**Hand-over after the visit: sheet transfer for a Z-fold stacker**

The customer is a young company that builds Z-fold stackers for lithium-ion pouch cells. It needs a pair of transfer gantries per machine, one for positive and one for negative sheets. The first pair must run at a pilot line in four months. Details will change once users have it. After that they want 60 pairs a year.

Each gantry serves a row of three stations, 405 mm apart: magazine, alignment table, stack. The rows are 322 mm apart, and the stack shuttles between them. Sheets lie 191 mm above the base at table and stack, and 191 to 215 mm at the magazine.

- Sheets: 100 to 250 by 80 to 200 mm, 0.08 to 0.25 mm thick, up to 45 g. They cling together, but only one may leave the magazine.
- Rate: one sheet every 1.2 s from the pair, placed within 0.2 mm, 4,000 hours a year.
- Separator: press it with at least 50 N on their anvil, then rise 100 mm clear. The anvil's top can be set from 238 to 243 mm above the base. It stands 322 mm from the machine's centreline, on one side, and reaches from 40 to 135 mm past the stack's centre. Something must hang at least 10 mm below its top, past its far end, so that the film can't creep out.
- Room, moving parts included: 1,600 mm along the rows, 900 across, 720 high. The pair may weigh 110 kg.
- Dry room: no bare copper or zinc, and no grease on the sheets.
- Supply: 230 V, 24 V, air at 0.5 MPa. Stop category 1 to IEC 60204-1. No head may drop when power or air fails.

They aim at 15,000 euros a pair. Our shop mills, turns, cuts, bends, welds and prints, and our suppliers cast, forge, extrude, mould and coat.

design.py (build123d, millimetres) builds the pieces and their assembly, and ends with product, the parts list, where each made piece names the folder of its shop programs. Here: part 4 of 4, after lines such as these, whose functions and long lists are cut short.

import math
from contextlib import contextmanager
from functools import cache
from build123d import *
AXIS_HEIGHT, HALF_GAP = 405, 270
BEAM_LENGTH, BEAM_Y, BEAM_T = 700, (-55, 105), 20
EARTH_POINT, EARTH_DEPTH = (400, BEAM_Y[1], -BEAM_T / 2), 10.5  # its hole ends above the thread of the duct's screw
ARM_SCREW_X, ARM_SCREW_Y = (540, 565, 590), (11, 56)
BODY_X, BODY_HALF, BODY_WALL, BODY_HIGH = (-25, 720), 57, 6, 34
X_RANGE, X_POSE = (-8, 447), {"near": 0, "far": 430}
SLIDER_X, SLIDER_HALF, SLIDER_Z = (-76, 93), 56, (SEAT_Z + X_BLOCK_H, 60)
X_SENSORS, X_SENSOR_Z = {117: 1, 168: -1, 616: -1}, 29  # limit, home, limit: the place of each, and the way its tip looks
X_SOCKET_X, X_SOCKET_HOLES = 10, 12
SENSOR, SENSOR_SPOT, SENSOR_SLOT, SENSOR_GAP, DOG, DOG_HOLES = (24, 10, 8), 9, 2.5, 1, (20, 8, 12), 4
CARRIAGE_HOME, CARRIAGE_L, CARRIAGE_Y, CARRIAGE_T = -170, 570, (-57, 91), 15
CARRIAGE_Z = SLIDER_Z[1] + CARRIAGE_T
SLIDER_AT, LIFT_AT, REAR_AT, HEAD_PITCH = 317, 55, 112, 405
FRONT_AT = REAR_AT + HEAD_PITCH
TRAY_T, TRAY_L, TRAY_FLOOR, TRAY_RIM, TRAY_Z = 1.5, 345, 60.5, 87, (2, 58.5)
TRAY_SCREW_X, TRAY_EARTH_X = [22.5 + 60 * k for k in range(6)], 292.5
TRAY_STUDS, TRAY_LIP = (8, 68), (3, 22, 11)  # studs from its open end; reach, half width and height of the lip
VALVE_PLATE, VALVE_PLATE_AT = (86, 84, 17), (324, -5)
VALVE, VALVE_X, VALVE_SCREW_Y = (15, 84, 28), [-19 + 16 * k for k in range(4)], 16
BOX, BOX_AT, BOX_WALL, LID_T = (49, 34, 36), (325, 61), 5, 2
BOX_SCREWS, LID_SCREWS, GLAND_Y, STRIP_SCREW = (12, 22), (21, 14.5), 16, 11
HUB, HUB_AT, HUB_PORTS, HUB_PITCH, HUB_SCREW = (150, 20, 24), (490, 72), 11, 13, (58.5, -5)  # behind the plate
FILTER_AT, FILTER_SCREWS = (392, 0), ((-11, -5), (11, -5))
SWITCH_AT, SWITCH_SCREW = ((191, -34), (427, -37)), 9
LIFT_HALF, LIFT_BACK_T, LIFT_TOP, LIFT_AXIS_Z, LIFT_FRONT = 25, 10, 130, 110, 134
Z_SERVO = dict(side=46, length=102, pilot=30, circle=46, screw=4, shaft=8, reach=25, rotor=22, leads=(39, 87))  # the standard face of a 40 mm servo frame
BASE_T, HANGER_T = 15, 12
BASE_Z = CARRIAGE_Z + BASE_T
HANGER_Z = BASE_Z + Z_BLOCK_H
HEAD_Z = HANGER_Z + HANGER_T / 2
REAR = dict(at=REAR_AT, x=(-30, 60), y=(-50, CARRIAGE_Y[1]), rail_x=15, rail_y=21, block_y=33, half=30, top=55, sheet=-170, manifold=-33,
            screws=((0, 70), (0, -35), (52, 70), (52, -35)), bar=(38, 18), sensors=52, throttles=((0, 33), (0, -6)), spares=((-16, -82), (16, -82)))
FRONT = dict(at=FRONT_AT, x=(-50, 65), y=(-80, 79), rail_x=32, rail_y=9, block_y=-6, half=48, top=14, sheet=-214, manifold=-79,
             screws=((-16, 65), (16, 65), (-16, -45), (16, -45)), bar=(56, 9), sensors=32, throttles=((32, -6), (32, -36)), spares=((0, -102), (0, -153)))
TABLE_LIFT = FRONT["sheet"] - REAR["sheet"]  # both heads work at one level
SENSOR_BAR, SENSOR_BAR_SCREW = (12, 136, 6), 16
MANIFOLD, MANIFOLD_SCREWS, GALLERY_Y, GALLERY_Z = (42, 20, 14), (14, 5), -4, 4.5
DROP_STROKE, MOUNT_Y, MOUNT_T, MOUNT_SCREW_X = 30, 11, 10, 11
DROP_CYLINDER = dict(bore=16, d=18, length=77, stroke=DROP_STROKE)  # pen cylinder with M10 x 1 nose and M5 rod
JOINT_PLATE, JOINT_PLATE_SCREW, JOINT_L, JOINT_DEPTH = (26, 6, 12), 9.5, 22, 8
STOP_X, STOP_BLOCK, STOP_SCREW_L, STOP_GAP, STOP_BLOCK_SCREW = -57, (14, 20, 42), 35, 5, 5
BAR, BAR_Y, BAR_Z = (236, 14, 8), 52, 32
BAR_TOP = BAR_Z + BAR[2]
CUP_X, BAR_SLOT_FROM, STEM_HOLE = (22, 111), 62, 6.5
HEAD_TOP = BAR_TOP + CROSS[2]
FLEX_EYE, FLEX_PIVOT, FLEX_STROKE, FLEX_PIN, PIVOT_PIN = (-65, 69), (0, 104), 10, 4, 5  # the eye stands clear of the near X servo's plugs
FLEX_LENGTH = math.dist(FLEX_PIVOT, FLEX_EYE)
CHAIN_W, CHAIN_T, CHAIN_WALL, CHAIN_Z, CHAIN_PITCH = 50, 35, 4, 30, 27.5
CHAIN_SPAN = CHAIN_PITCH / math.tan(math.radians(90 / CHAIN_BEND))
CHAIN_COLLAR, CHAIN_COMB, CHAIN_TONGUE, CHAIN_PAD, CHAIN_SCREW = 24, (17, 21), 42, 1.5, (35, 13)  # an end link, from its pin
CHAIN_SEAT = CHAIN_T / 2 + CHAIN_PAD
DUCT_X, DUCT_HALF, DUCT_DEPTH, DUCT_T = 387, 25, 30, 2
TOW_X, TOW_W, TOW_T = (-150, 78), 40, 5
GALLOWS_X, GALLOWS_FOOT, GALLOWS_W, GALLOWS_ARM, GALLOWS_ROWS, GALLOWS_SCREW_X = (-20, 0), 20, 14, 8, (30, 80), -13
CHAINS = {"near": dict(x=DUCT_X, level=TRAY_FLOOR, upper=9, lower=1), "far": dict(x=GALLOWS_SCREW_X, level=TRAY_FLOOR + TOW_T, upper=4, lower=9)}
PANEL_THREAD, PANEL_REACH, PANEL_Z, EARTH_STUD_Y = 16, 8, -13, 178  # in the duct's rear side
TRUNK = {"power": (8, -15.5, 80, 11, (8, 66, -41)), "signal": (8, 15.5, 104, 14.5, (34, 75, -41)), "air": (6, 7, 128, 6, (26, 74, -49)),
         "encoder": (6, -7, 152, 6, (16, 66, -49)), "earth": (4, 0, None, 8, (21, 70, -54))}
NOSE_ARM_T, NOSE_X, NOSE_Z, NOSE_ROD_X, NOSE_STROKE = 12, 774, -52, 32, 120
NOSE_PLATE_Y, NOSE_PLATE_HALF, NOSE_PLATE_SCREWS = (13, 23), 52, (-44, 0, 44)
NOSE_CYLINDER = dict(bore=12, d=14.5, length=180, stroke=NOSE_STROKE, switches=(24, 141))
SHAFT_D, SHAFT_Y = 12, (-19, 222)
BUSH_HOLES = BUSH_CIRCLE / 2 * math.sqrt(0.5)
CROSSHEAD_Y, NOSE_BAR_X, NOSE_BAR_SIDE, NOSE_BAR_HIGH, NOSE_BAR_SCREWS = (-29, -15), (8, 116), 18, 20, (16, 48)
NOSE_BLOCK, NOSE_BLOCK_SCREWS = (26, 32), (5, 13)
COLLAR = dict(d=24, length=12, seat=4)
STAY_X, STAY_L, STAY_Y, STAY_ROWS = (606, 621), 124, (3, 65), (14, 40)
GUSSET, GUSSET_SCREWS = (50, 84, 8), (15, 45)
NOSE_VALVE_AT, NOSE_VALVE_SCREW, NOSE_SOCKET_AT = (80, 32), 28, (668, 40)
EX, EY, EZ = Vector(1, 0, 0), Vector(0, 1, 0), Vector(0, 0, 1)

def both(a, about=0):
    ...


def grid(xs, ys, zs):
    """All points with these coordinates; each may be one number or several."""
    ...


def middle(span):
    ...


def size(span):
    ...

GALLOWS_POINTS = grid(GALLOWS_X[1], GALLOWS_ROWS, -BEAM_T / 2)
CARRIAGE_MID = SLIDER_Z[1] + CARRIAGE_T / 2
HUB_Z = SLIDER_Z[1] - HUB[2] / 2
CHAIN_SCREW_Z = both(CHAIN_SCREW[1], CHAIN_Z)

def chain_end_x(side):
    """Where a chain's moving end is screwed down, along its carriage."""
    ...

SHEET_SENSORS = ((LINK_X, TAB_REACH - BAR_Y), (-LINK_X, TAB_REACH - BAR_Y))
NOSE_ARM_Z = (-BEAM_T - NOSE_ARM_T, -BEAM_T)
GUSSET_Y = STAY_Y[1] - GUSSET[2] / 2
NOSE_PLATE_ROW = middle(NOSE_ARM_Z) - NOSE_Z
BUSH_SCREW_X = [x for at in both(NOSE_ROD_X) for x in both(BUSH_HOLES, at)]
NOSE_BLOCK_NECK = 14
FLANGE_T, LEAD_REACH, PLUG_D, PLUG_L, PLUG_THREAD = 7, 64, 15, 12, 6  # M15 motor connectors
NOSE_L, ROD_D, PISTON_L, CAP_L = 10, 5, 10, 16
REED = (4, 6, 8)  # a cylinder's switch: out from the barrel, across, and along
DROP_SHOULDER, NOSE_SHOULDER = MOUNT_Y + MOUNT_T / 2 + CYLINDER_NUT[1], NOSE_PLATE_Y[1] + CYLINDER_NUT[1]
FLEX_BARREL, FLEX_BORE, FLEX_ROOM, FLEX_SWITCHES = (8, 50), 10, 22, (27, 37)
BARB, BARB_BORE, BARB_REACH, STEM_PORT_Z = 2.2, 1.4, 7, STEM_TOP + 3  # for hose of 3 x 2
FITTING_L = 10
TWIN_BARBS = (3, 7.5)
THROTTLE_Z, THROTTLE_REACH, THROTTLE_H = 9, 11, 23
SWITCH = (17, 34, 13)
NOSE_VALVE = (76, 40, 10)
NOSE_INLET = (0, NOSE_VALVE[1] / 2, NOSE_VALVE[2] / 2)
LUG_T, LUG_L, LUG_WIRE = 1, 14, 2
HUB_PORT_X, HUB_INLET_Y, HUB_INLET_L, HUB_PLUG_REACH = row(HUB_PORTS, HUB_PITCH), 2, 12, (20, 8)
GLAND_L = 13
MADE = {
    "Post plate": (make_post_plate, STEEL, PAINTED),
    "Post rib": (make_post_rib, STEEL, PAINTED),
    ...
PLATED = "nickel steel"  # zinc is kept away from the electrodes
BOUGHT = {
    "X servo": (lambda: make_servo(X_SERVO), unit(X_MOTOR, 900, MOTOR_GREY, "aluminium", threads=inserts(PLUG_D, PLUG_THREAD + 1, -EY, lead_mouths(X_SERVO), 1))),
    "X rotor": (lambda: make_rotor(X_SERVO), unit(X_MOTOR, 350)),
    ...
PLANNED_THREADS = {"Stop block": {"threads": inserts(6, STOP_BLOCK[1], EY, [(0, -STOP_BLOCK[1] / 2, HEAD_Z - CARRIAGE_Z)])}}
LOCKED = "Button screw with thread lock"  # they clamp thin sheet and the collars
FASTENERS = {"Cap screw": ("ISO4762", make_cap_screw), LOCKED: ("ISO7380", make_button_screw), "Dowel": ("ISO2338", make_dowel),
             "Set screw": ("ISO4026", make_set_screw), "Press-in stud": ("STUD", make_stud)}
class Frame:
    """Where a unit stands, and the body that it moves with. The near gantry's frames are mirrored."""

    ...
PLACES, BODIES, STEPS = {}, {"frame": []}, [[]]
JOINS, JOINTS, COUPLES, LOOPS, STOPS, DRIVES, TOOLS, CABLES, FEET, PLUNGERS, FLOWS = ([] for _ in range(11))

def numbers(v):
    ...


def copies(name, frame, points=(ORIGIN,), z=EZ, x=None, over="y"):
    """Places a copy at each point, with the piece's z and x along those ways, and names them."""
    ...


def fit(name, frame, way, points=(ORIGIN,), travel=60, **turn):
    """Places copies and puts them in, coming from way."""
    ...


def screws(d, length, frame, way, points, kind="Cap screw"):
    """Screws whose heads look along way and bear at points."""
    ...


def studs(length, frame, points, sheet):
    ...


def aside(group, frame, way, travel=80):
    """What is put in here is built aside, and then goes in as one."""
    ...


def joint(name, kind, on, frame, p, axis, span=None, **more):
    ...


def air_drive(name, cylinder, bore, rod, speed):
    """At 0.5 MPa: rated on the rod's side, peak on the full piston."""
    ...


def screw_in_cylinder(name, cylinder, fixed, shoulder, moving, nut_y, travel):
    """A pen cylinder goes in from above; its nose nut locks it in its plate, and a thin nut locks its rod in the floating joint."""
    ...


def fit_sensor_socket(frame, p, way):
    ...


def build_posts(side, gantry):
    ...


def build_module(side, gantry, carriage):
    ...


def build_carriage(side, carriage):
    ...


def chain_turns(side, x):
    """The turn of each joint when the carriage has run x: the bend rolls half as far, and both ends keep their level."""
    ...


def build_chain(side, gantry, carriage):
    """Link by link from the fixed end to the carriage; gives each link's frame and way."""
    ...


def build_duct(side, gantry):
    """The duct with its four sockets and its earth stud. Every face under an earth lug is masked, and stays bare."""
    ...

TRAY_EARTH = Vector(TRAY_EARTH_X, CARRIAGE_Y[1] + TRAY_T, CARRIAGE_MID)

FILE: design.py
def build_cable_ways(side, gantry, carriage):
    """Tray, duct and chain of one gantry."""
    under = TRAY_FLOOR - TRAY_T
    with aside(f"{side} tray", carriage, EY):
        tray, = fit("Tray", carriage, EY, [(TRAY_L / 2, 0, 0)], over="x")
        studs(16, carriage, grid(TRAY_STUDS if side == "far" else chain_end_x(side), under, CHAIN_SCREW_Z), tray)
        if side == "far":
            with aside("tow plate", carriage, EY):
                plate, = fit("Tow plate", carriage, EY, [(0, TRAY_FLOOR, CHAIN_Z)], z=EY)
                studs(18, carriage, grid(chain_end_x(side), TRAY_FLOOR, CHAIN_SCREW_Z), plate)
            fit("Nylon nut M4", carriage, EY, grid(TRAY_STUDS, TRAY_FLOOR + TOW_T, CHAIN_SCREW_Z), z=EY, travel=20)
    screws(4, 8, carriage, EY, grid(TRAY_SCREW_X, TRAY_EARTH.Y, CARRIAGE_MID), LOCKED)
    fit("Earth lug M4", carriage, EY, [TRAY_EARTH], z=EY, x=EX * carriage.hand, travel=10)
    screws(4, 10, carriage, EY, [TRAY_EARTH + EY * LUG_T])
    build_duct(side, gantry)
    if side == "far":
        fit("Chain post", gantry, EY, travel=220)
        screws(5, 25, gantry, -EX, [(GALLOWS_X[0] + 5.5, y, z) for _, y, z in GALLOWS_POINTS])
    return build_chain(side, gantry, carriage)


def build_nose(gantry):
    stay, nose = gantry.at((STAY_X[0], 0, NOSE_ARM_Z[0])), gantry.at((NOSE_X, 0, NOSE_Z))
    moving = nose.on("nose bar")
    with aside("nose arm", gantry, -EZ):
        fit("Nose arm", gantry, -EZ)
        fit("Stay", stay, -EZ)
        screws(5, 16, gantry, EZ, grid(middle(STAY_X), STAY_ROWS, NOSE_ARM_Z[1] - 5.5))
    screws(6, 20, gantry, -EZ, grid(ARM_SCREW_X, ARM_SCREW_Y, NOSE_ARM_Z[0] + 6.5))
    fit("Stay gusset", stay, EY, [(0, GUSSET_Y, 0)])
    screws(3, 20, stay, EX, grid(size(STAY_X) - 3, GUSSET_Y, [-z for z in GUSSET_SCREWS]))
    fit("Nose valve", stay, EX, [(size(STAY_X), NOSE_VALVE_AT[1], -NOSE_VALVE_AT[0])], z=EX, x=EZ)
    screws(3, 12, stay, EX, grid(size(STAY_X) + NOSE_VALVE[2] - 4, NOSE_VALVE_AT[1], both(NOSE_VALVE_SCREW, -NOSE_VALVE_AT[0])))
    fit("Hose fitting", stay, -EY, [(size(STAY_X) + NOSE_INLET[2], NOSE_VALVE_AT[1] - NOSE_INLET[1], -NOSE_VALVE_AT[0])], z=-EY, travel=20)
    fit_sensor_socket(gantry, (*NOSE_SOCKET_AT, NOSE_ARM_Z[0]), -EZ)
    low, top = NOSE_PLATE_Y
    fit("Nose plate", nose, EY, [(0, low, 0)])
    screws(5, 16, nose, EY, grid(NOSE_PLATE_SCREWS, top - 4, NOSE_PLATE_ROW))
    fit("Ball bushing", nose, EY, grid(both(NOSE_ROD_X), top, 0), z=EY)
    screws(4, 12, nose, EY, grid(BUSH_SCREW_X, top + 3, both(BUSH_HOLES)))
    with aside("nose bar", nose, -EY, travel=280):
        fit("Crosshead", moving, EY, [(0, CROSSHEAD_Y[0], 0)])
        fit("Guide shaft", moving, EY, grid(both(NOSE_ROD_X), SHAFT_Y[0], 0), z=EY)
        screws(5, 12, moving, -EY, grid(both(NOSE_ROD_X), CROSSHEAD_Y[0] + 5.5, 0))
        fit("Floating joint", moving, EY, [(0, CROSSHEAD_Y[1], 0)], z=EY)
        fit("Nose bar", moving, -EY, [(0, CROSSHEAD_Y[0], 0)])
        screws(4, 20, moving, -EY, grid(NOSE_BAR_SCREWS, CROSSHEAD_Y[0] - NOSE_BAR_HIGH + 8, 0))
        fit("Nose block", moving, EX, [(NOSE_BAR_X[1], CROSSHEAD_Y[0], 0)])
        screws(3, 20, moving, EX, grid(NOSE_BAR_X[1] + NOSE_BLOCK_NECK, [CROSSHEAD_Y[0] - y for y in NOSE_BLOCK_SCREWS], 0))
    cylinder = copies("Nose cylinder", nose, [(0, NOSE_SHOULDER, 0)], z=EY) + copies("Nose rod", moving, [(0, NOSE_SHOULDER, 0)], z=EY)
    screw_in_cylinder("nose cylinder", cylinder, nose, NOSE_SHOULDER, moving, CROSSHEAD_Y[1] + JOINT_L, 220)
    fit("Collar", moving, EY, grid(both(NOSE_ROD_X), SHAFT_Y[1] - COLLAR["seat"], 0), z=EY)
    screws(6, 16, moving, EY, grid(both(NOSE_ROD_X), SHAFT_Y[1] - COLLAR["seat"] + COLLAR["length"], 0), LOCKED)
    joint("nose lift", "slide", gantry, moving, (0, top, 0), EY, (-NOSE_STROKE, 0))
    air_drive("nose lift", cylinder, NOSE_CYLINDER["bore"], ROD_D, 250)


# ================================================================ cables and hoses
LOOM, HOSE, EARTH = "#cfcfcf plastic", "#e2e2e2 plastic", "#b4c478 plastic"
BEND = 3.3  # bend radius, in diameters
# The valves' and cylinders' own fittings and the cable ties are left out, and lines of one bundle share their path


def course(d, *legs):
    """A cable's way along straight runs with round bends. A leg is a frame and its corners; a corner may add its own radius."""
    corners = [(frame.body, frame.point(c[:3]), c[3] if len(c) > 3 else BEND * d) for frame, *leg in legs for c in leg]
    runs = [b[1] - a[1] for a, b in zip(corners, corners[1:])]
    through = [(corners[0][0], corners[0][1], runs[0])]
    for (body, p, radius), before, after in zip(corners[1:], runs, runs[1:]):
        back = radius * math.tan(math.radians(before.get_angle(after)) / 2)
        for spot, way in ((p - before.normalized() * back, before), (p + after.normalized() * back, after)):
            if (spot - through[-1][1]).dot(way.normalized()) > 0.5:
                through.append((body, spot, way))
    if (corners[-1][1] - through[-1][1]).length < 1:
        through.pop()
    through.append((corners[-1][0], corners[-1][1], runs[-1]))
    return through


def lay(d, finish, through):
    CABLES.append({"d": d, "finish": finish, "through": [[body, numbers(p), numbers(way.normalized())] for body, p, way in through]})


def cable(d, finish, *legs):
    lay(d, finish, course(d, *legs))


EDGE_Y = HUB_AT[1] + HUB[1] / 2 + HUB_PLUG_REACH[0]  # lines that run along the carriage's upper edge
GLAND_AT = [(BOX_AT[0] + way * (BOX[0] / 2 + GLAND_L), BOX_AT[1] + GLAND_Y, CARRIAGE_Z + BOX[2] / 2) for way in (-1, 1)]
STRIP_AT = [(BOX_AT[0] + way * (STRIP_SCREW - 3.5), *GLAND_AT[0][1:]) for way in (-1, 1)]
VALVE_AT_X = [VALVE_PLATE_AT[0] + x for x in VALVE_X]
VALVE_Z = CARRIAGE_Z + VALVE_PLATE[2]
VALVE_FOOT = VALVE_PLATE_AT[1] - VALVE[1] / 2
FACE_Z = CARRIAGE_Z + 2.5  # wires that lie on the carriage's face


def trunk_to_chain(side, name, top):
    """A line's corners from its socket or stud in the duct to the chain's fixed end."""
    d, lane, y, x, (rise, run_y, run_z) = TRUNK[name]
    x, z, lane = DUCT_X + x, PANEL_Z - BEAM_T, CHAIN_Z + lane
    if name == "earth":
        lug, y = DUCT_X - DUCT_HALF + DUCT_T + LUG_WIRE, EARTH_STUD_Y + LUG_L + BEND * d + 2
        corners = [(lug, EARTH_STUD_Y + LUG_L, z), (lug, y, z), (x, y, z)]
    else:
        corners = [(DUCT_X - DUCT_HALF + PANEL_REACH, y, z), (x, y, z)]
    if side == "near":  # up the duct and out under the shelf
        return corners + [(x, top, z - 6)] * (name != "earth") + [(x, top, lane)]
    low = run_y - 40  # out of the duct's foot, along the beam's back over the post's rib, and up beside the chain post
    return corners + [(x, low, run_z + 10), (280, low, run_z + 10), (190, run_y, run_z), (rise, run_y, run_z), (rise, top, run_z), (rise, top, lane)]


def trunk_from_chain(side, name, mouth, low):
    """A line's corners on the carriage, from the chain's moving end to its plug, hub, fitting or lug."""
    d, lane, *_ = TRUNK[name]
    lane, radius = CHAIN_Z + lane, BEND * d
    turn = mouth + 4 + radius  # the near lines turn back over the carriage's edge
    if name in ("power", "encoder"):
        lead, edge_z = (0, SLIDER_Z[1] + 4) if name == "power" else (1, CARRIAGE_Z - 3.5)
        x, y, plug = LIFT_AT - 2 * radius - 1, LIFT_TOP + Z_SERVO["leads"][lead], LIFT_AXIS_Z + Z_SERVO["side"] / 2 + LEAD_REACH + PLUG_L
        corners = [(turn, low, lane), (turn, EDGE_Y, edge_z), (x, EDGE_Y, edge_z)] if side == "near" else [(x, low, lane)]
        _, from_y, from_z = corners[-1]
        return corners + [(x, y, from_z + y - from_y), (x, y, plug + radius + 1), (LIFT_AT, y, plug + radius + 1), (LIFT_AT, y, plug)]
    if name == "signal":
        x, y = HUB_AT[0] - HUB[0] / 2 - HUB_INLET_L, HUB_AT[1] + HUB_INLET_Y
        return [(x - 48, low, lane), (x - 10, y, HUB_Z), (x, y, HUB_Z)]
    if name == "air":
        x, y, z = VALVE_PLATE_AT[0] - VALVE_PLATE[0] / 2 - FITTING_L, VALVE_PLATE_AT[1], CARRIAGE_Z + VALVE_PLATE[2] / 2
        down, high = x - radius - 1, EDGE_Y + 10
        corners = [(turn, low, lane), (turn, high, CARRIAGE_MID)] if side == "near" else [(down - 40, low, lane), (down, high, lane + 5)]
        return corners + [(down, high, z), (down, y, z), (x, y, z)]
    way, (x, y, z) = 1 if side == "near" else -1, TRAY_EARTH + EY * LUG_WIRE
    corners = [(turn, low, lane), (turn, y + 8, z)] if side == "near" else [(x - 85, low, lane), (x - 50, y + 8, z)]
    return corners + [(x + way * (LUG_L + 3), y, z), (x + way * LUG_L, y, z)]


def lay_trunk(side, gantry, carriage, chain):
    """Lift power, multicore, air, lift encoder and earth: from the duct through every link of the chain to the carriage."""
    first, links, last = chain
    pin_x, low = chain_end_x(side) - CHAIN_SCREW[0], CHAINS[side]["level"] + CHAIN_SEAT
    for name, (d, lane, *_) in TRUNK.items():
        inside = (CHAIN_COMB[0] - 2, 0, lane)
        fixed = course(d, (gantry, *trunk_to_chain(side, name, low + CHAIN_SPAN)), (first, inside))
        rolling = [(link.body, link.point(way * CHAIN_PITCH / 2 + EZ * lane), link.way(way)) for link, way in links]
        moving = course(d, (last, inside), (carriage, *trunk_from_chain(side, name, pin_x + CHAIN_COLLAR, low)))
        lay(d, {"air": HOSE, "earth": EARTH}.get(name, LOOM), fixed + rolling + moving)
    (x, y, z), wall, d = EARTH_POINT, DUCT_X - DUCT_HALF - LUG_WIRE, TRUNK["earth"][0]
    lug = PANEL_Z - BEAM_T + LUG_L
    cable(d, EARTH, (gantry, (wall, EARTH_STUD_Y, lug), (wall, EARTH_STUD_Y, lug + BEND * d + 4), (wall, y + LUG_WIRE, z), (x - LUG_L, y + LUG_WIRE, z)))


def lay_wires(gantry, carriage, heads):
    """The 24 V cables: X sensors to their socket, each sensor of the carriage to its plug on the hub, and the valves through the junction box."""
    below, socket = -BODY_HALF - 4, X_SOCKET_X + X_SOCKET_HOLES + 5
    for k, x in enumerate(X_SENSORS):
        z = X_SENSOR_Z - 14 - 3 * k
        tail = [(x, below, X_SENSOR_Z - SENSOR[1] / 2), (x, below, z - 2), (socket + 40, below, z - 2), (socket + 15, below, X_SENSOR_Z + 3 - 3 * k)]
        cable(3, LOOM, (gantry, *tail, (socket, below, X_SENSOR_Z + 3 - 3 * k)))
    ports = (HUB_AT[0] + x for x in HUB_PORT_X)

    def from_hub(z=FACE_Z):
        x = next(ports)
        return [(x, EDGE_Y, HUB_Z + HUB_PLUG_REACH[1]), (x, EDGE_Y, z)]

    x, y, z = GLAND_AT[1]
    cable(5, LOOM, (carriage, *from_hub(z), (x + 20, y, z), STRIP_AT[1]))
    x, top = GLAND_AT[0][0] - 10, VALVE_PLATE_AT[1] + VALVE[1] / 2 + 5
    for valve, (_, dy, dz) in zip(VALVE_AT_X, grid(0, both(1.3), both(1.3))):
        cable(2.5, LOOM, (carriage, (STRIP_AT[0][0], y + dy, z + dz), (x, y + dy, z + dz), (x, top + 10, VALVE_Z + 14), (valve, top + 10, VALVE_Z + 14), (valve, top, VALVE_Z + 14)))

    def to_vacuum_switch(x, y):
        cap, z = y + SWITCH[1] / 2 + 22, CARRIAGE_Z + SWITCH[2] / 2
        cable(3, LOOM, (carriage, *from_hub(), (x, EDGE_Y, FACE_Z), (x, cap + 20, z), (x, cap, z)))

    rear, front = heads
    level, beside = BASE_Z + SENSOR_BAR[2] + SENSOR[2] / 2, REAR_AT + REAR["x"][1] + 6
    to_vacuum_switch(*SWITCH_AT[0])
    for y in both(REAR["sensors"], REAR["bar"][1]):
        cable(3, LOOM, (carriage, *from_hub(), (beside, EDGE_Y, FACE_Z), (beside, EDGE_Y, level), (beside, y, level), (REAR_AT + REAR["bar"][0] + SENSOR[1] / 2, y, level)))
    for along in FLEX_SWITCHES:  # a slack loop down to the rear head
        _, y, z = Vector(0, *FLEX_PIVOT) + (Vector(0, *FLEX_EYE) - Vector(0, *FLEX_PIVOT)) * along / FLEX_LENGTH
        cable(3, LOOM, (carriage, *from_hub(), (beside, EDGE_Y, FACE_Z), (beside, EDGE_Y, level), (beside, REAR["sheet"] + HEAD_TOP + 6, level)),
              (rear, (40, y, HEAD_TOP + 6), (40, y, z), (6 + REED[0], y, z)))
    to_vacuum_switch(*SWITCH_AT[1])
    for sensor, y in SHEET_SENSORS:  # a slack loop down to the front head
        side = math.copysign(1, sensor)
        cable(3, LOOM, (carriage, *from_hub(), (FRONT_AT + STOP_X - 11, EDGE_Y, FACE_Z), (FRONT_AT + STOP_X - 11, CARRIAGE_Y[0] - 10, FACE_Z), (FRONT_AT - 40, -100, BASE_Z + 5)),
              (front, (-34, y - 4, HEAD_TOP + 30), (-34, y - 4, HEAD_TOP + 4)) if side > 0 else (front, (sensor - 17, y - 4, HEAD_TOP + 20)),
              (front, *[(sensor + 17, y - 4, HEAD_TOP + 4)] * (side > 0), (sensor + side * 17, y - 4, BAR_TOP - 16), (sensor + side * 6, y - 4, BAR_TOP - 16)))
    bar = FRONT_AT + FRONT["bar"][0]
    for y in both(FRONT["sensors"], FRONT["bar"][1]):
        cable(3, LOOM, (carriage, *from_hub(), (bar + 16, EDGE_Y, FACE_Z), (bar + 16, EDGE_Y, level), (bar + 16, y, level), (bar + SENSOR[1] / 2, y, level)))


def lay_cup_hoses(head, hanger, frame):
    """From each barb of the manifold to an inner stem, and on to the outer stem beside it."""
    stems = [(stem.origin - frame.origin, stem) for stem in PLUNGERS if (stem.origin - frame.origin).length < BAR[0]]
    for at, stem in (s for s in stems if abs(s[0].X) < CUP_X[0] + 1):
        outward, inward = math.copysign(1, at.X), -math.copysign(1, at.Y)
        outer = next(other for p, other in stems if abs(p.X - outward * CUP_X[1]) + abs(p.Y - at.Y) < 1)
        cable(3, HOSE, (stem, (outward * BARB_REACH, 0, STEM_PORT_Z)), (outer, (-outward * BARB_REACH, 0, STEM_PORT_Z)))
        _, y, z = hanger.point((0, head["manifold"] + GALLERY_Y - BARB_REACH - 1, HANGER_Z + HANGER_T + GALLERY_Z)) - frame.origin
        behind = y * at.Y < 0
        x = outward * (MANIFOLD[0] / 2 + TWIN_BARBS[behind])
        edge = outward * (REAR["half"] + 4)  # a hose to the bar behind the hanger goes round its edge
        down = [(x, y, STEM_PORT_Z + 25), (edge, y, STEM_PORT_Z), (edge, -inward * 12, STEM_PORT_Z)] if behind else [(x, y, STEM_PORT_Z)]
        cable(3, HOSE, (frame, (x, y, z), *down), (stem, (0, inward * (BARB_REACH + 8), STEM_PORT_Z), (0, inward * BARB_REACH, STEM_PORT_Z)))


def lay_hoses(carriage, frames):
    """Ejector, filter, switch, manifold and cups for each head; valve, throttle and port for each cylinder."""
    under, front_z = CARRIAGE_Y[0] - 12, HANGER_Z + HANGER_T
    for k, (head, frame, (switch_x, switch_y)) in enumerate(zip((REAR, FRONT), frames, SWITCH_AT)):
        hanger, ejector = carriage.at((head["at"], 0, 0), frame.body), VALVE_AT_X[1 + k]
        port, foot, level = FILTER_AT[0] + 8 * (2 * k - 1), FILTER_AT[1] - 30, CARRIAGE_Z + SWITCH[2] / 2
        cable(3, HOSE, (carriage, (ejector, VALVE_FOOT, VALVE_Z + 6), (ejector, VALVE_FOOT - 12, VALVE_Z + 6), (port - 3, VALVE_FOOT - 12, level + 3), (port - 3, foot, level + 3)))
        cable(3, HOSE, (carriage, (port + 2, foot, level - 2), (port + 2, under, level - 2), (switch_x - 4, under, level - 2), (switch_x - 4, switch_y - SWITCH[1] / 2, level - 2)))
        inlet = (0, head["manifold"] + GALLERY_Y, front_z + MANIFOLD[2] + FITTING_L)
        way = 1 if k == 0 else -1
        cable(3, HOSE, (carriage, (switch_x + 4, switch_y - SWITCH[1] / 2, level), (switch_x + 4, under, level), (switch_x + 4, under, inlet[2] + 11)),
              (hanger, (way * 25, inlet[1], inlet[2] + 11), (0, inlet[1], inlet[2] + 11), inlet))
        lay_cup_hoses(head, hanger, frame)
        valve = VALVE_AT_X[3 * k]
        for n, (x, y) in enumerate(head["throttles"]):
            way, z = (1, -1)[k], front_z + THROTTLE_Z
            lane = under - 4 - 4 * n
            arrives = [(x + way * (THROTTLE_REACH + 12), y, z)]
            if k and not n:  # it bows out over the cylinder's mount, and stays under its lower port
                arrives = [(-MOUNT_SCREW_X, y - 12, z + 14), (x - THROTTLE_REACH - 4, y, z)]
            cable(3, HOSE, (carriage, (valve, VALVE_FOOT, VALVE_Z + 14 + 8 * n), (valve, lane, VALVE_Z + 14 + 8 * n), (head["at"] + way * 80, lane, z), (head["at"] + way * 80, y, z)),
                  (hanger, *arrives, (x + way * THROTTLE_REACH, y, z)))
            leaves = [(x - way * THROTTLE_REACH, y, z), (x - way * (THROTTLE_REACH + 11 + 4 * (1 - k) * (1 - n)), y, z)]
            if k:
                port = (FRONT_AT, DROP_SHOULDER + (DROP_CYLINDER["length"] - CAP_L / 2, CAP_L / 2)[n], HEAD_Z + DROP_CYLINDER["d"] / 2 + 7)
                over = front_z + THROTTLE_H + 7  # the throttles' knobs rise past under it
                cable(3, HOSE, (hanger, *leaves, (leaves[1][0], y + 16, over)), (carriage, (FRONT_AT + 20, port[1], over), (*port[:2], over), port))
            else:
                along = (Vector(0, *FLEX_EYE) - Vector(0, *FLEX_PIVOT)) * (20, 46)[n] / FLEX_LENGTH + Vector(0, *FLEX_PIVOT)
                x = leaves[1][0]
                down, onward = [(x, y - 10, z + 9), (x, head["manifold"] - 20, z + 9)], [(x, along.Y, along.Z)]
                if hanger.hand < 0:  # the cylinder lies behind this hanger: round its edge, under the lift
                    edge, low = -head["half"] - 10, HEAD_TOP + 18
                    down.append((x, head["sheet"] + low + 22, z + 9))
                    onward = [(edge, 22, low), (edge, -14, low), (-22, along.Y, along.Z)]
                cable(3, HOSE, (hanger, *leaves, *down), (frame, *onward, (-6 - n, along.Y, along.Z)))


def lay_nose(gantry):
    """The nose socket's cables to the valve and the cylinder's two switches, and the valve's two hoses."""
    x, y, z = STAY_X[1] + NOSE_VALVE[2] / 2, NOSE_VALVE_AT[1], NOSE_ARM_Z[0] - NOSE_VALVE_AT[0]
    (rear, front), high, level = both(X_SOCKET_HOLES + 5, NOSE_SOCKET_AT[0]), NOSE_SOCKET_AT[1], NOSE_ARM_Z[0] - SENSOR[2] / 2
    cable(3, LOOM, (gantry, (rear, high, level), (x, high, level), (x, high, z + NOSE_VALVE[0] / 2)))
    switch, behind = NOSE_X - NOSE_CYLINDER["d"] / 2 - REED[0] / 2, NOSE_Z - 20
    for k, height in enumerate(NOSE_CYLINDER["switches"]):
        up, run = NOSE_SHOULDER + height, high + (2, -2)[k]
        cable(3, LOOM, (gantry, (front, run, level), (front + 15, run, level), (front + 15, run, behind), *[(switch, run, behind)] * k, (switch, up, behind), (switch, up, NOSE_Z - REED[1] / 2)))
    for k, height in enumerate((CAP_L / 2, NOSE_CYLINDER["length"] - CAP_L / 2)):
        port, lane = (NOSE_X, NOSE_SHOULDER + height, NOSE_Z - NOSE_CYLINDER["d"] / 2 - 7), NOSE_Z - 26
        rise = [(NOSE_X, y - 8, lane), (NOSE_X, port[1], lane)] if k else [(NOSE_X, port[1], lane - 5)]
        cable(3, HOSE, (gantry, (x + NOSE_VALVE[2] / 2, y - 8 * k, lane - 5), (x + 40, y - 8 * k, lane - 5), *rise, port))


# Supply, all from the cabinet. Its stop button brakes every servo under power (stop category 1, 20 ms from full speed); then the safety relay
# takes torque off, sets the lift brakes and vents the air. Without power the drives short the motors' windings (dynamic brake).
#   Each servo drive has its own breaker, limits and guards its motor's current, and brakes at once on a limit switch.
#   X drive, 230 V 2.8 A (8.4 A peak), and its encoder line: straight to the two plugs of the X servo.
#   Lift drive, 230 V 0.9 A (2.7 A peak), and brake output, 24 V 0.3 A: power socket, 8 mm screened servo cable of 4 x 0.5 mm2
#     with a separately screened brake pair, all insulated for 600 V, lower plug of the lift servo.
#   Lift encoder, 5 V 0.1 A: encoder socket, 6 mm cable, upper plug.
#   PLC, 24 V 2 A: signal socket, 8 mm cable of 18 cores (24 V, 0 V, ten inputs, six outputs), hub. Each input has its plug and three-core cable:
#     two vacuum switches, two lift limits, two flex switches, two sheet sensors, two drop sensors. The six outputs (flex, drop, and suction and
#     blow-off of each ejector) go with 0 V in a 5 mm cable to the terminal strip, and from there in four leads to the valves and ejectors.
#   PLC, 24 V 0.5 A, to each sensor socket: the three X sensors; the nose valve and the nose cylinder's two switches.
#   Earth: each servo through its power lead; the cabinet's earth to the duct's stud, and from there 2.5 mm2 to the beam, and through the chain to tray and carriage.
#   Air, 0.5 MPa 100 l/min: air socket, 6 mm hose, valve plate. The nose valve has an inlet of its own.
def lay_cables(side, gantry, carriage, heads, chain):
    lay_trunk(side, gantry, carriage, chain)
    lay_wires(gantry, carriage, heads)
    lay_hoses(carriage, heads)
    if side == "far":
        lay_nose(gantry)


def build_machine():
    heads = []
    for side, sign in (("far", 1), ("near", -1)):
        gantry = Frame((0, sign * HALF_GAP, AXIS_HEIGHT), (EX, EZ, -sign * EY), "frame")
        carriage = gantry.at((CARRIAGE_HOME + X_POSE[side], 0, 0), f"{side} carriage")
        build_posts(side, gantry)
        build_module(side, gantry, carriage)
        heads += build_carriage(side, carriage)
        chain = build_cable_ways(side, gantry, carriage)
        if side == "far":
            build_nose(gantry)
        lay_cables(side, gantry, carriage, heads[-2:], chain)
    for head, sheet in zip(heads, ("Twin-tab sheet", "Electrode sheet", "Electrode sheet", "End-tab sheet")):
        fit(sheet, head, -EZ)

def carry(start, end, steps=30, seconds=1.2):
    show = []
    for x in (start + (end - start) * k / steps for k in range(1, steps + 1)):
        move = {}
        for side, run in (("near", x), ("far", -x)):
            move[f"{side} x"] = round(run, 3)
            turns = list(zip(chain_turns(side, run), chain_turns(side, 0)))
            for k in range(1, len(turns) - 2):
                move[f"{side} chain {k + 1}"] = round(turns[k][0] - turns[k][1], 3)
        show.append({"move": move, "seconds": seconds / steps, "steady": True})
    return show


def listed(name):
    """A piece's function, and its line in the parts list."""
    if name in MADE:
        make, material, finish = MADE[name]
        return make, {"folder": name.lower().replace(" ", "_"), "material": material, "finish": finish, **PLANNED_THREADS.get(name, {})}
    if name in BOUGHT:
        return BOUGHT[name]
    kind, _, measure = name.rpartition(" ")
    standard, make = FASTENERS[kind]
    return lambda: make(*map(int, measure.lstrip("M").split("x"))), {"bought": f"{standard} {measure}", "finish": "steel" if kind == "Dowel" else PLATED}


def placed(name):
    piece = listed(name)[0]()
    return [place * piece for place in PLACES[name]]


if __name__ == "__main__":
    build_machine()
    assembly = Compound(children=[
        *placed("Post plate"),  # Post plate
        *placed("Post rib"),  # Post rib
        *placed("Post foot"),  # Post foot
        *placed("Beam far"),  # Beam far
        *placed("Beam near"),  # Beam near
        *placed("Module body"),  # Module body
        *placed("Bearing housing"),  # Bearing housing
        *placed("X retainer"),  # X retainer
        *placed("Motor plate"),  # Motor plate
        *placed("End plate"),  # End plate
        *placed("Slider"),  # Slider
        *placed("Nut bracket"),  # Nut bracket
        *placed("Module cover"),  # Module cover
        *placed("Dog"),  # Dog
        *placed("X dog"),  # X dog
        *placed("Carriage plate far"),  # Carriage plate far
        *placed("Carriage plate near"),  # Carriage plate near
        *placed("Tray"),  # Tray
        *placed("Tow plate"),  # Tow plate
        *placed("Valve plate"),  # Valve plate
        *placed("Junction box"),  # Junction box
        *placed("Box lid"),  # Box lid
        *placed("Lift back"),  # Lift back
        *placed("Motor shelf"),  # Motor shelf
        *placed("Bearing shelf"),  # Bearing shelf
        *placed("Bottom shelf"),  # Bottom shelf
        *placed("Z retainer"),  # Z retainer
        *placed("Nut arm"),  # Nut arm
        *placed("Lift cover far"),  # Lift cover far
        *placed("Lift cover near"),  # Lift cover near
        *placed("Rear base"),  # Rear base
        *placed("Front base"),  # Front base
        *placed("Rear hanger"),  # Rear hanger
        *placed("Front hanger"),  # Front hanger
        *placed("Sensor bar"),  # Sensor bar
        *placed("Manifold"),  # Manifold
        *placed("Cylinder mount"),  # Cylinder mount
        *placed("Joint plate"),  # Joint plate
        *placed("Stop block"),  # Stop block
        *placed("Nose socket"),  # Nose socket
        *placed("Cross plate"),  # Cross plate
        *placed("Rear cross plate"),  # Rear cross plate
        *placed("Cup bar"),  # Cup bar
        *placed("Slotted link"),  # Slotted link
        *placed("Sensor tab"),  # Sensor tab
        *placed("Guard plate"),  # Guard plate
        *placed("Flex fork"),  # Flex fork
        *placed("Flex lever"),  # Flex lever
        *placed("Flex link"),  # Flex link
        *placed("Flex bar"),  # Flex bar
        *placed("Duct channel far"),  # Duct channel far
        *placed("Duct channel near"),  # Duct channel near
        *placed("Duct plate"),  # Duct plate
        *placed("Chain shelf far"),  # Chain shelf far
        *placed("Chain shelf near"),  # Chain shelf near
        *placed("Chain post"),  # Chain post
        *placed("Nose arm"),  # Nose arm
        *placed("Stay"),  # Stay
        *placed("Stay gusset"),  # Stay gusset
        *placed("Nose plate"),  # Nose plate
        *placed("Crosshead"),  # Crosshead
        *placed("Nose bar"),  # Nose bar
        *placed("Nose block"),  # Nose block
        *placed("Collar"),  # Collar
        *placed("X servo"),  # X servo
        *placed("X rotor"),  # X rotor
        *placed("Z servo"),  # Z servo
        *placed("Z rotor"),  # Z rotor
        *placed("Lead plug"),  # Lead plug
        *placed("X coupling"),  # X coupling
        *placed("Z coupling"),  # Z coupling
        *placed("X ball screw"),  # X ball screw
        *placed("X ball nut"),  # X ball nut
        *placed("Z ball screw"),  # Z ball screw
        *placed("Z ball nut"),  # Z ball nut
        *placed("X lock nut"),  # X lock nut
        *placed("Z lock nut"),  # Z lock nut
        *placed("X bearing inner ring"),  # X bearing inner ring
        *placed("X bearing outer ring"),  # X bearing outer ring
        *placed("Z bearing inner ring"),  # Z bearing inner ring
        *placed("Z bearing outer ring"),  # Z bearing outer ring
        *placed("End bearing inner ring"),  # End bearing inner ring
        *placed("End bearing outer ring"),  # End bearing outer ring
        *placed("X rail"),  # X rail
        *placed("X block"),  # X block
        *placed("Z rail"),  # Z rail
        *placed("Z block"),  # Z block
        *placed("Block end caps"),  # Block end caps
        *placed("X buffer"),  # X buffer
        *placed("Z buffer"),  # Z buffer
        *placed("Standoff"),  # Standoff
        *placed("Flanged bush"),  # Flanged bush
        *placed("Link screw"),  # Link screw
        *placed("Eye screw"),  # Eye screw
        *placed("Stop screw"),  # Stop screw
        *placed("Ball bushing"),  # Ball bushing
        *placed("Guide shaft"),  # Guide shaft
        *placed("Drop cylinder"),  # Drop cylinder
        *placed("Drop rod"),  # Drop rod
        *placed("Nose cylinder"),  # Nose cylinder
        *placed("Nose rod"),  # Nose rod
        *placed("Flex cylinder"),  # Flex cylinder
        *placed("Flex rod"),  # Flex rod
        *placed("Cylinder nut"),  # Cylinder nut
        *placed("Floating joint"),  # Floating joint
        *placed("Stem sleeve"),  # Stem sleeve
        *placed("Stem plunger"),  # Stem plunger
        *placed("Stem elbow"),  # Stem elbow
        *placed("Stem tee"),  # Stem tee
        *placed("Suction cup"),  # Suction cup
        *placed("Electrode sheet"),  # Electrode sheet
        *placed("Twin-tab sheet"),  # Twin-tab sheet
        *placed("End-tab sheet"),  # End-tab sheet
        *placed("Hose fitting"),  # Hose fitting
        *placed("Twin elbow"),  # Twin elbow
        *placed("Supply fitting"),  # Supply fitting
        *placed("Throttle"),  # Throttle
        *placed("Solenoid valve"),  # Solenoid valve
        *placed("Ejector"),  # Ejector
        *placed("Filter unit"),  # Filter unit
        *placed("Vacuum switch"),  # Vacuum switch
        *placed("Nose valve"),  # Nose valve
        *placed("Limit sensor"),  # Limit sensor
        *placed("Sheet sensor"),  # Sheet sensor
        *placed("Sensor socket"),  # Sensor socket
        *placed("Sensor hub"),  # Sensor hub
        *placed("Hub plug"),  # Hub plug
        *placed("Power socket"),  # Power socket
        *placed("Signal socket"),  # Signal socket
        *placed("Encoder socket"),  # Encoder socket
        *placed("Air socket"),  # Air socket
        *placed("Panel nut"),  # Panel nut
        *placed("Earth lug M6"),  # Earth lug M6
        *placed("Earth lug M4"),  # Earth lug M4
        *placed("Grommet"),  # Grommet
        *placed("Terminal strip"),  # Terminal strip
        *placed("Gland"),  # Gland
        *placed("Chain link"),  # Chain link
        *placed("Chain fixed end"),  # Chain fixed end
        *placed("Chain moving end"),  # Chain moving end
        *placed("Thin nut M5"),  # Thin nut M5
        *placed("Thin nut M6"),  # Thin nut M6
        *placed("Earth nut"),  # Earth nut
        *placed("Nylon nut M3"),  # Nylon nut M3
        *placed("Nylon nut M4"),  # Nylon nut M4
        *placed("Button screw with thread lock M3x8"),  # Button screw with thread lock M3x8
        *placed("Button screw with thread lock M4x8"),  # Button screw with thread lock M4x8
        *placed("Button screw with thread lock M4x16"),  # Button screw with thread lock M4x16
        *placed("Button screw with thread lock M6x16"),  # Button screw with thread lock M6x16
        *placed("Cap screw M3x8"),  # Cap screw M3x8
        *placed("Cap screw M3x10"),  # Cap screw M3x10
        *placed("Cap screw M3x12"),  # Cap screw M3x12
        *placed("Cap screw M3x16"),  # Cap screw M3x16
        *placed("Cap screw M3x20"),  # Cap screw M3x20
        *placed("Cap screw M3x25"),  # Cap screw M3x25
        *placed("Cap screw M3x30"),  # Cap screw M3x30
        *placed("Cap screw M3x35"),  # Cap screw M3x35
        *placed("Cap screw M4x10"),  # Cap screw M4x10
        *placed("Cap screw M4x12"),  # Cap screw M4x12
        *placed("Cap screw M4x16"),  # Cap screw M4x16
        *placed("Cap screw M4x20"),  # Cap screw M4x20
        *placed("Cap screw M5x12"),  # Cap screw M5x12
        *placed("Cap screw M5x16"),  # Cap screw M5x16
        *placed("Cap screw M5x20"),  # Cap screw M5x20
        *placed("Cap screw M5x25"),  # Cap screw M5x25
        *placed("Cap screw M6x10"),  # Cap screw M6x10
        *placed("Cap screw M6x12"),  # Cap screw M6x12
        *placed("Cap screw M6x20"),  # Cap screw M6x20
        *placed("Dowel 3x12"),  # Dowel 3x12
        *placed("Dowel 4x12"),  # Dowel 4x12
        *placed("Dowel 4x16"),  # Dowel 4x16
        *placed("Dowel 5x20"),  # Dowel 5x20
        *placed("Dowel 5x40"),  # Dowel 5x40
        *placed("Dowel 6x20"),  # Dowel 6x20
        *placed("Press-in stud M4x16"),  # Press-in stud M4x16
        *placed("Press-in stud M4x18"),  # Press-in stud M4x18
        *placed("Set screw M3x3"),  # Set screw M3x3
    ])

    product = {
        "name": "battery cell stacking gantry robot, pair of electrode transfer gantries",
        "yearly": 60,
        "part_of": "Z-fold cell stacking machine",
        "stands": False,
        "mounted": FEET,
        "pieces": {name: listed(name)[1] for name in PLACES},
        "bodies": BODIES,
        "joins": JOINS,
        "joints": JOINTS,
        "stops": STOPS,
        "loops": LOOPS,
        "couples": COUPLES,
        "drives": DRIVES,
        "tools": TOOLS,
        "cables": CABLES,
        "order": STEPS[0],
        "show": [
            {"move": {"near lift": TABLE_LIFT, "far lift": TABLE_LIFT}, "seconds": 0.5},
            {"move": {"near flex": FLEX_STROKE, "near lift": 15, "far lift": 15, "near drop": DROP_STROKE, "far drop": DROP_STROKE}, "seconds": 0.6},
            {"move": {"near flex": 0}, "seconds": 0.2},
            *carry(0, HEAD_PITCH),
            {"move": {"near lift": TABLE_LIFT, "far lift": TABLE_LIFT, "near drop": 0, "far drop": 0, "nose lift": -NOSE_STROKE}, "seconds": 0.7},
            {"move": {"far flex": FLEX_STROKE, "near lift": 15, "far lift": 15, "near drop": DROP_STROKE, "far drop": DROP_STROKE, "nose lift": 0}, "seconds": 0.7},
            {"move": {"far flex": 0}, "seconds": 0.2},
            *carry(HEAD_PITCH, 0),
            {"move": {"near lift": 0, "far lift": 0, "near drop": 0, "far drop": 0}, "seconds": 0.6},
        ],
        "spec": {"grams": 95000, "flows": FLOWS},
    }
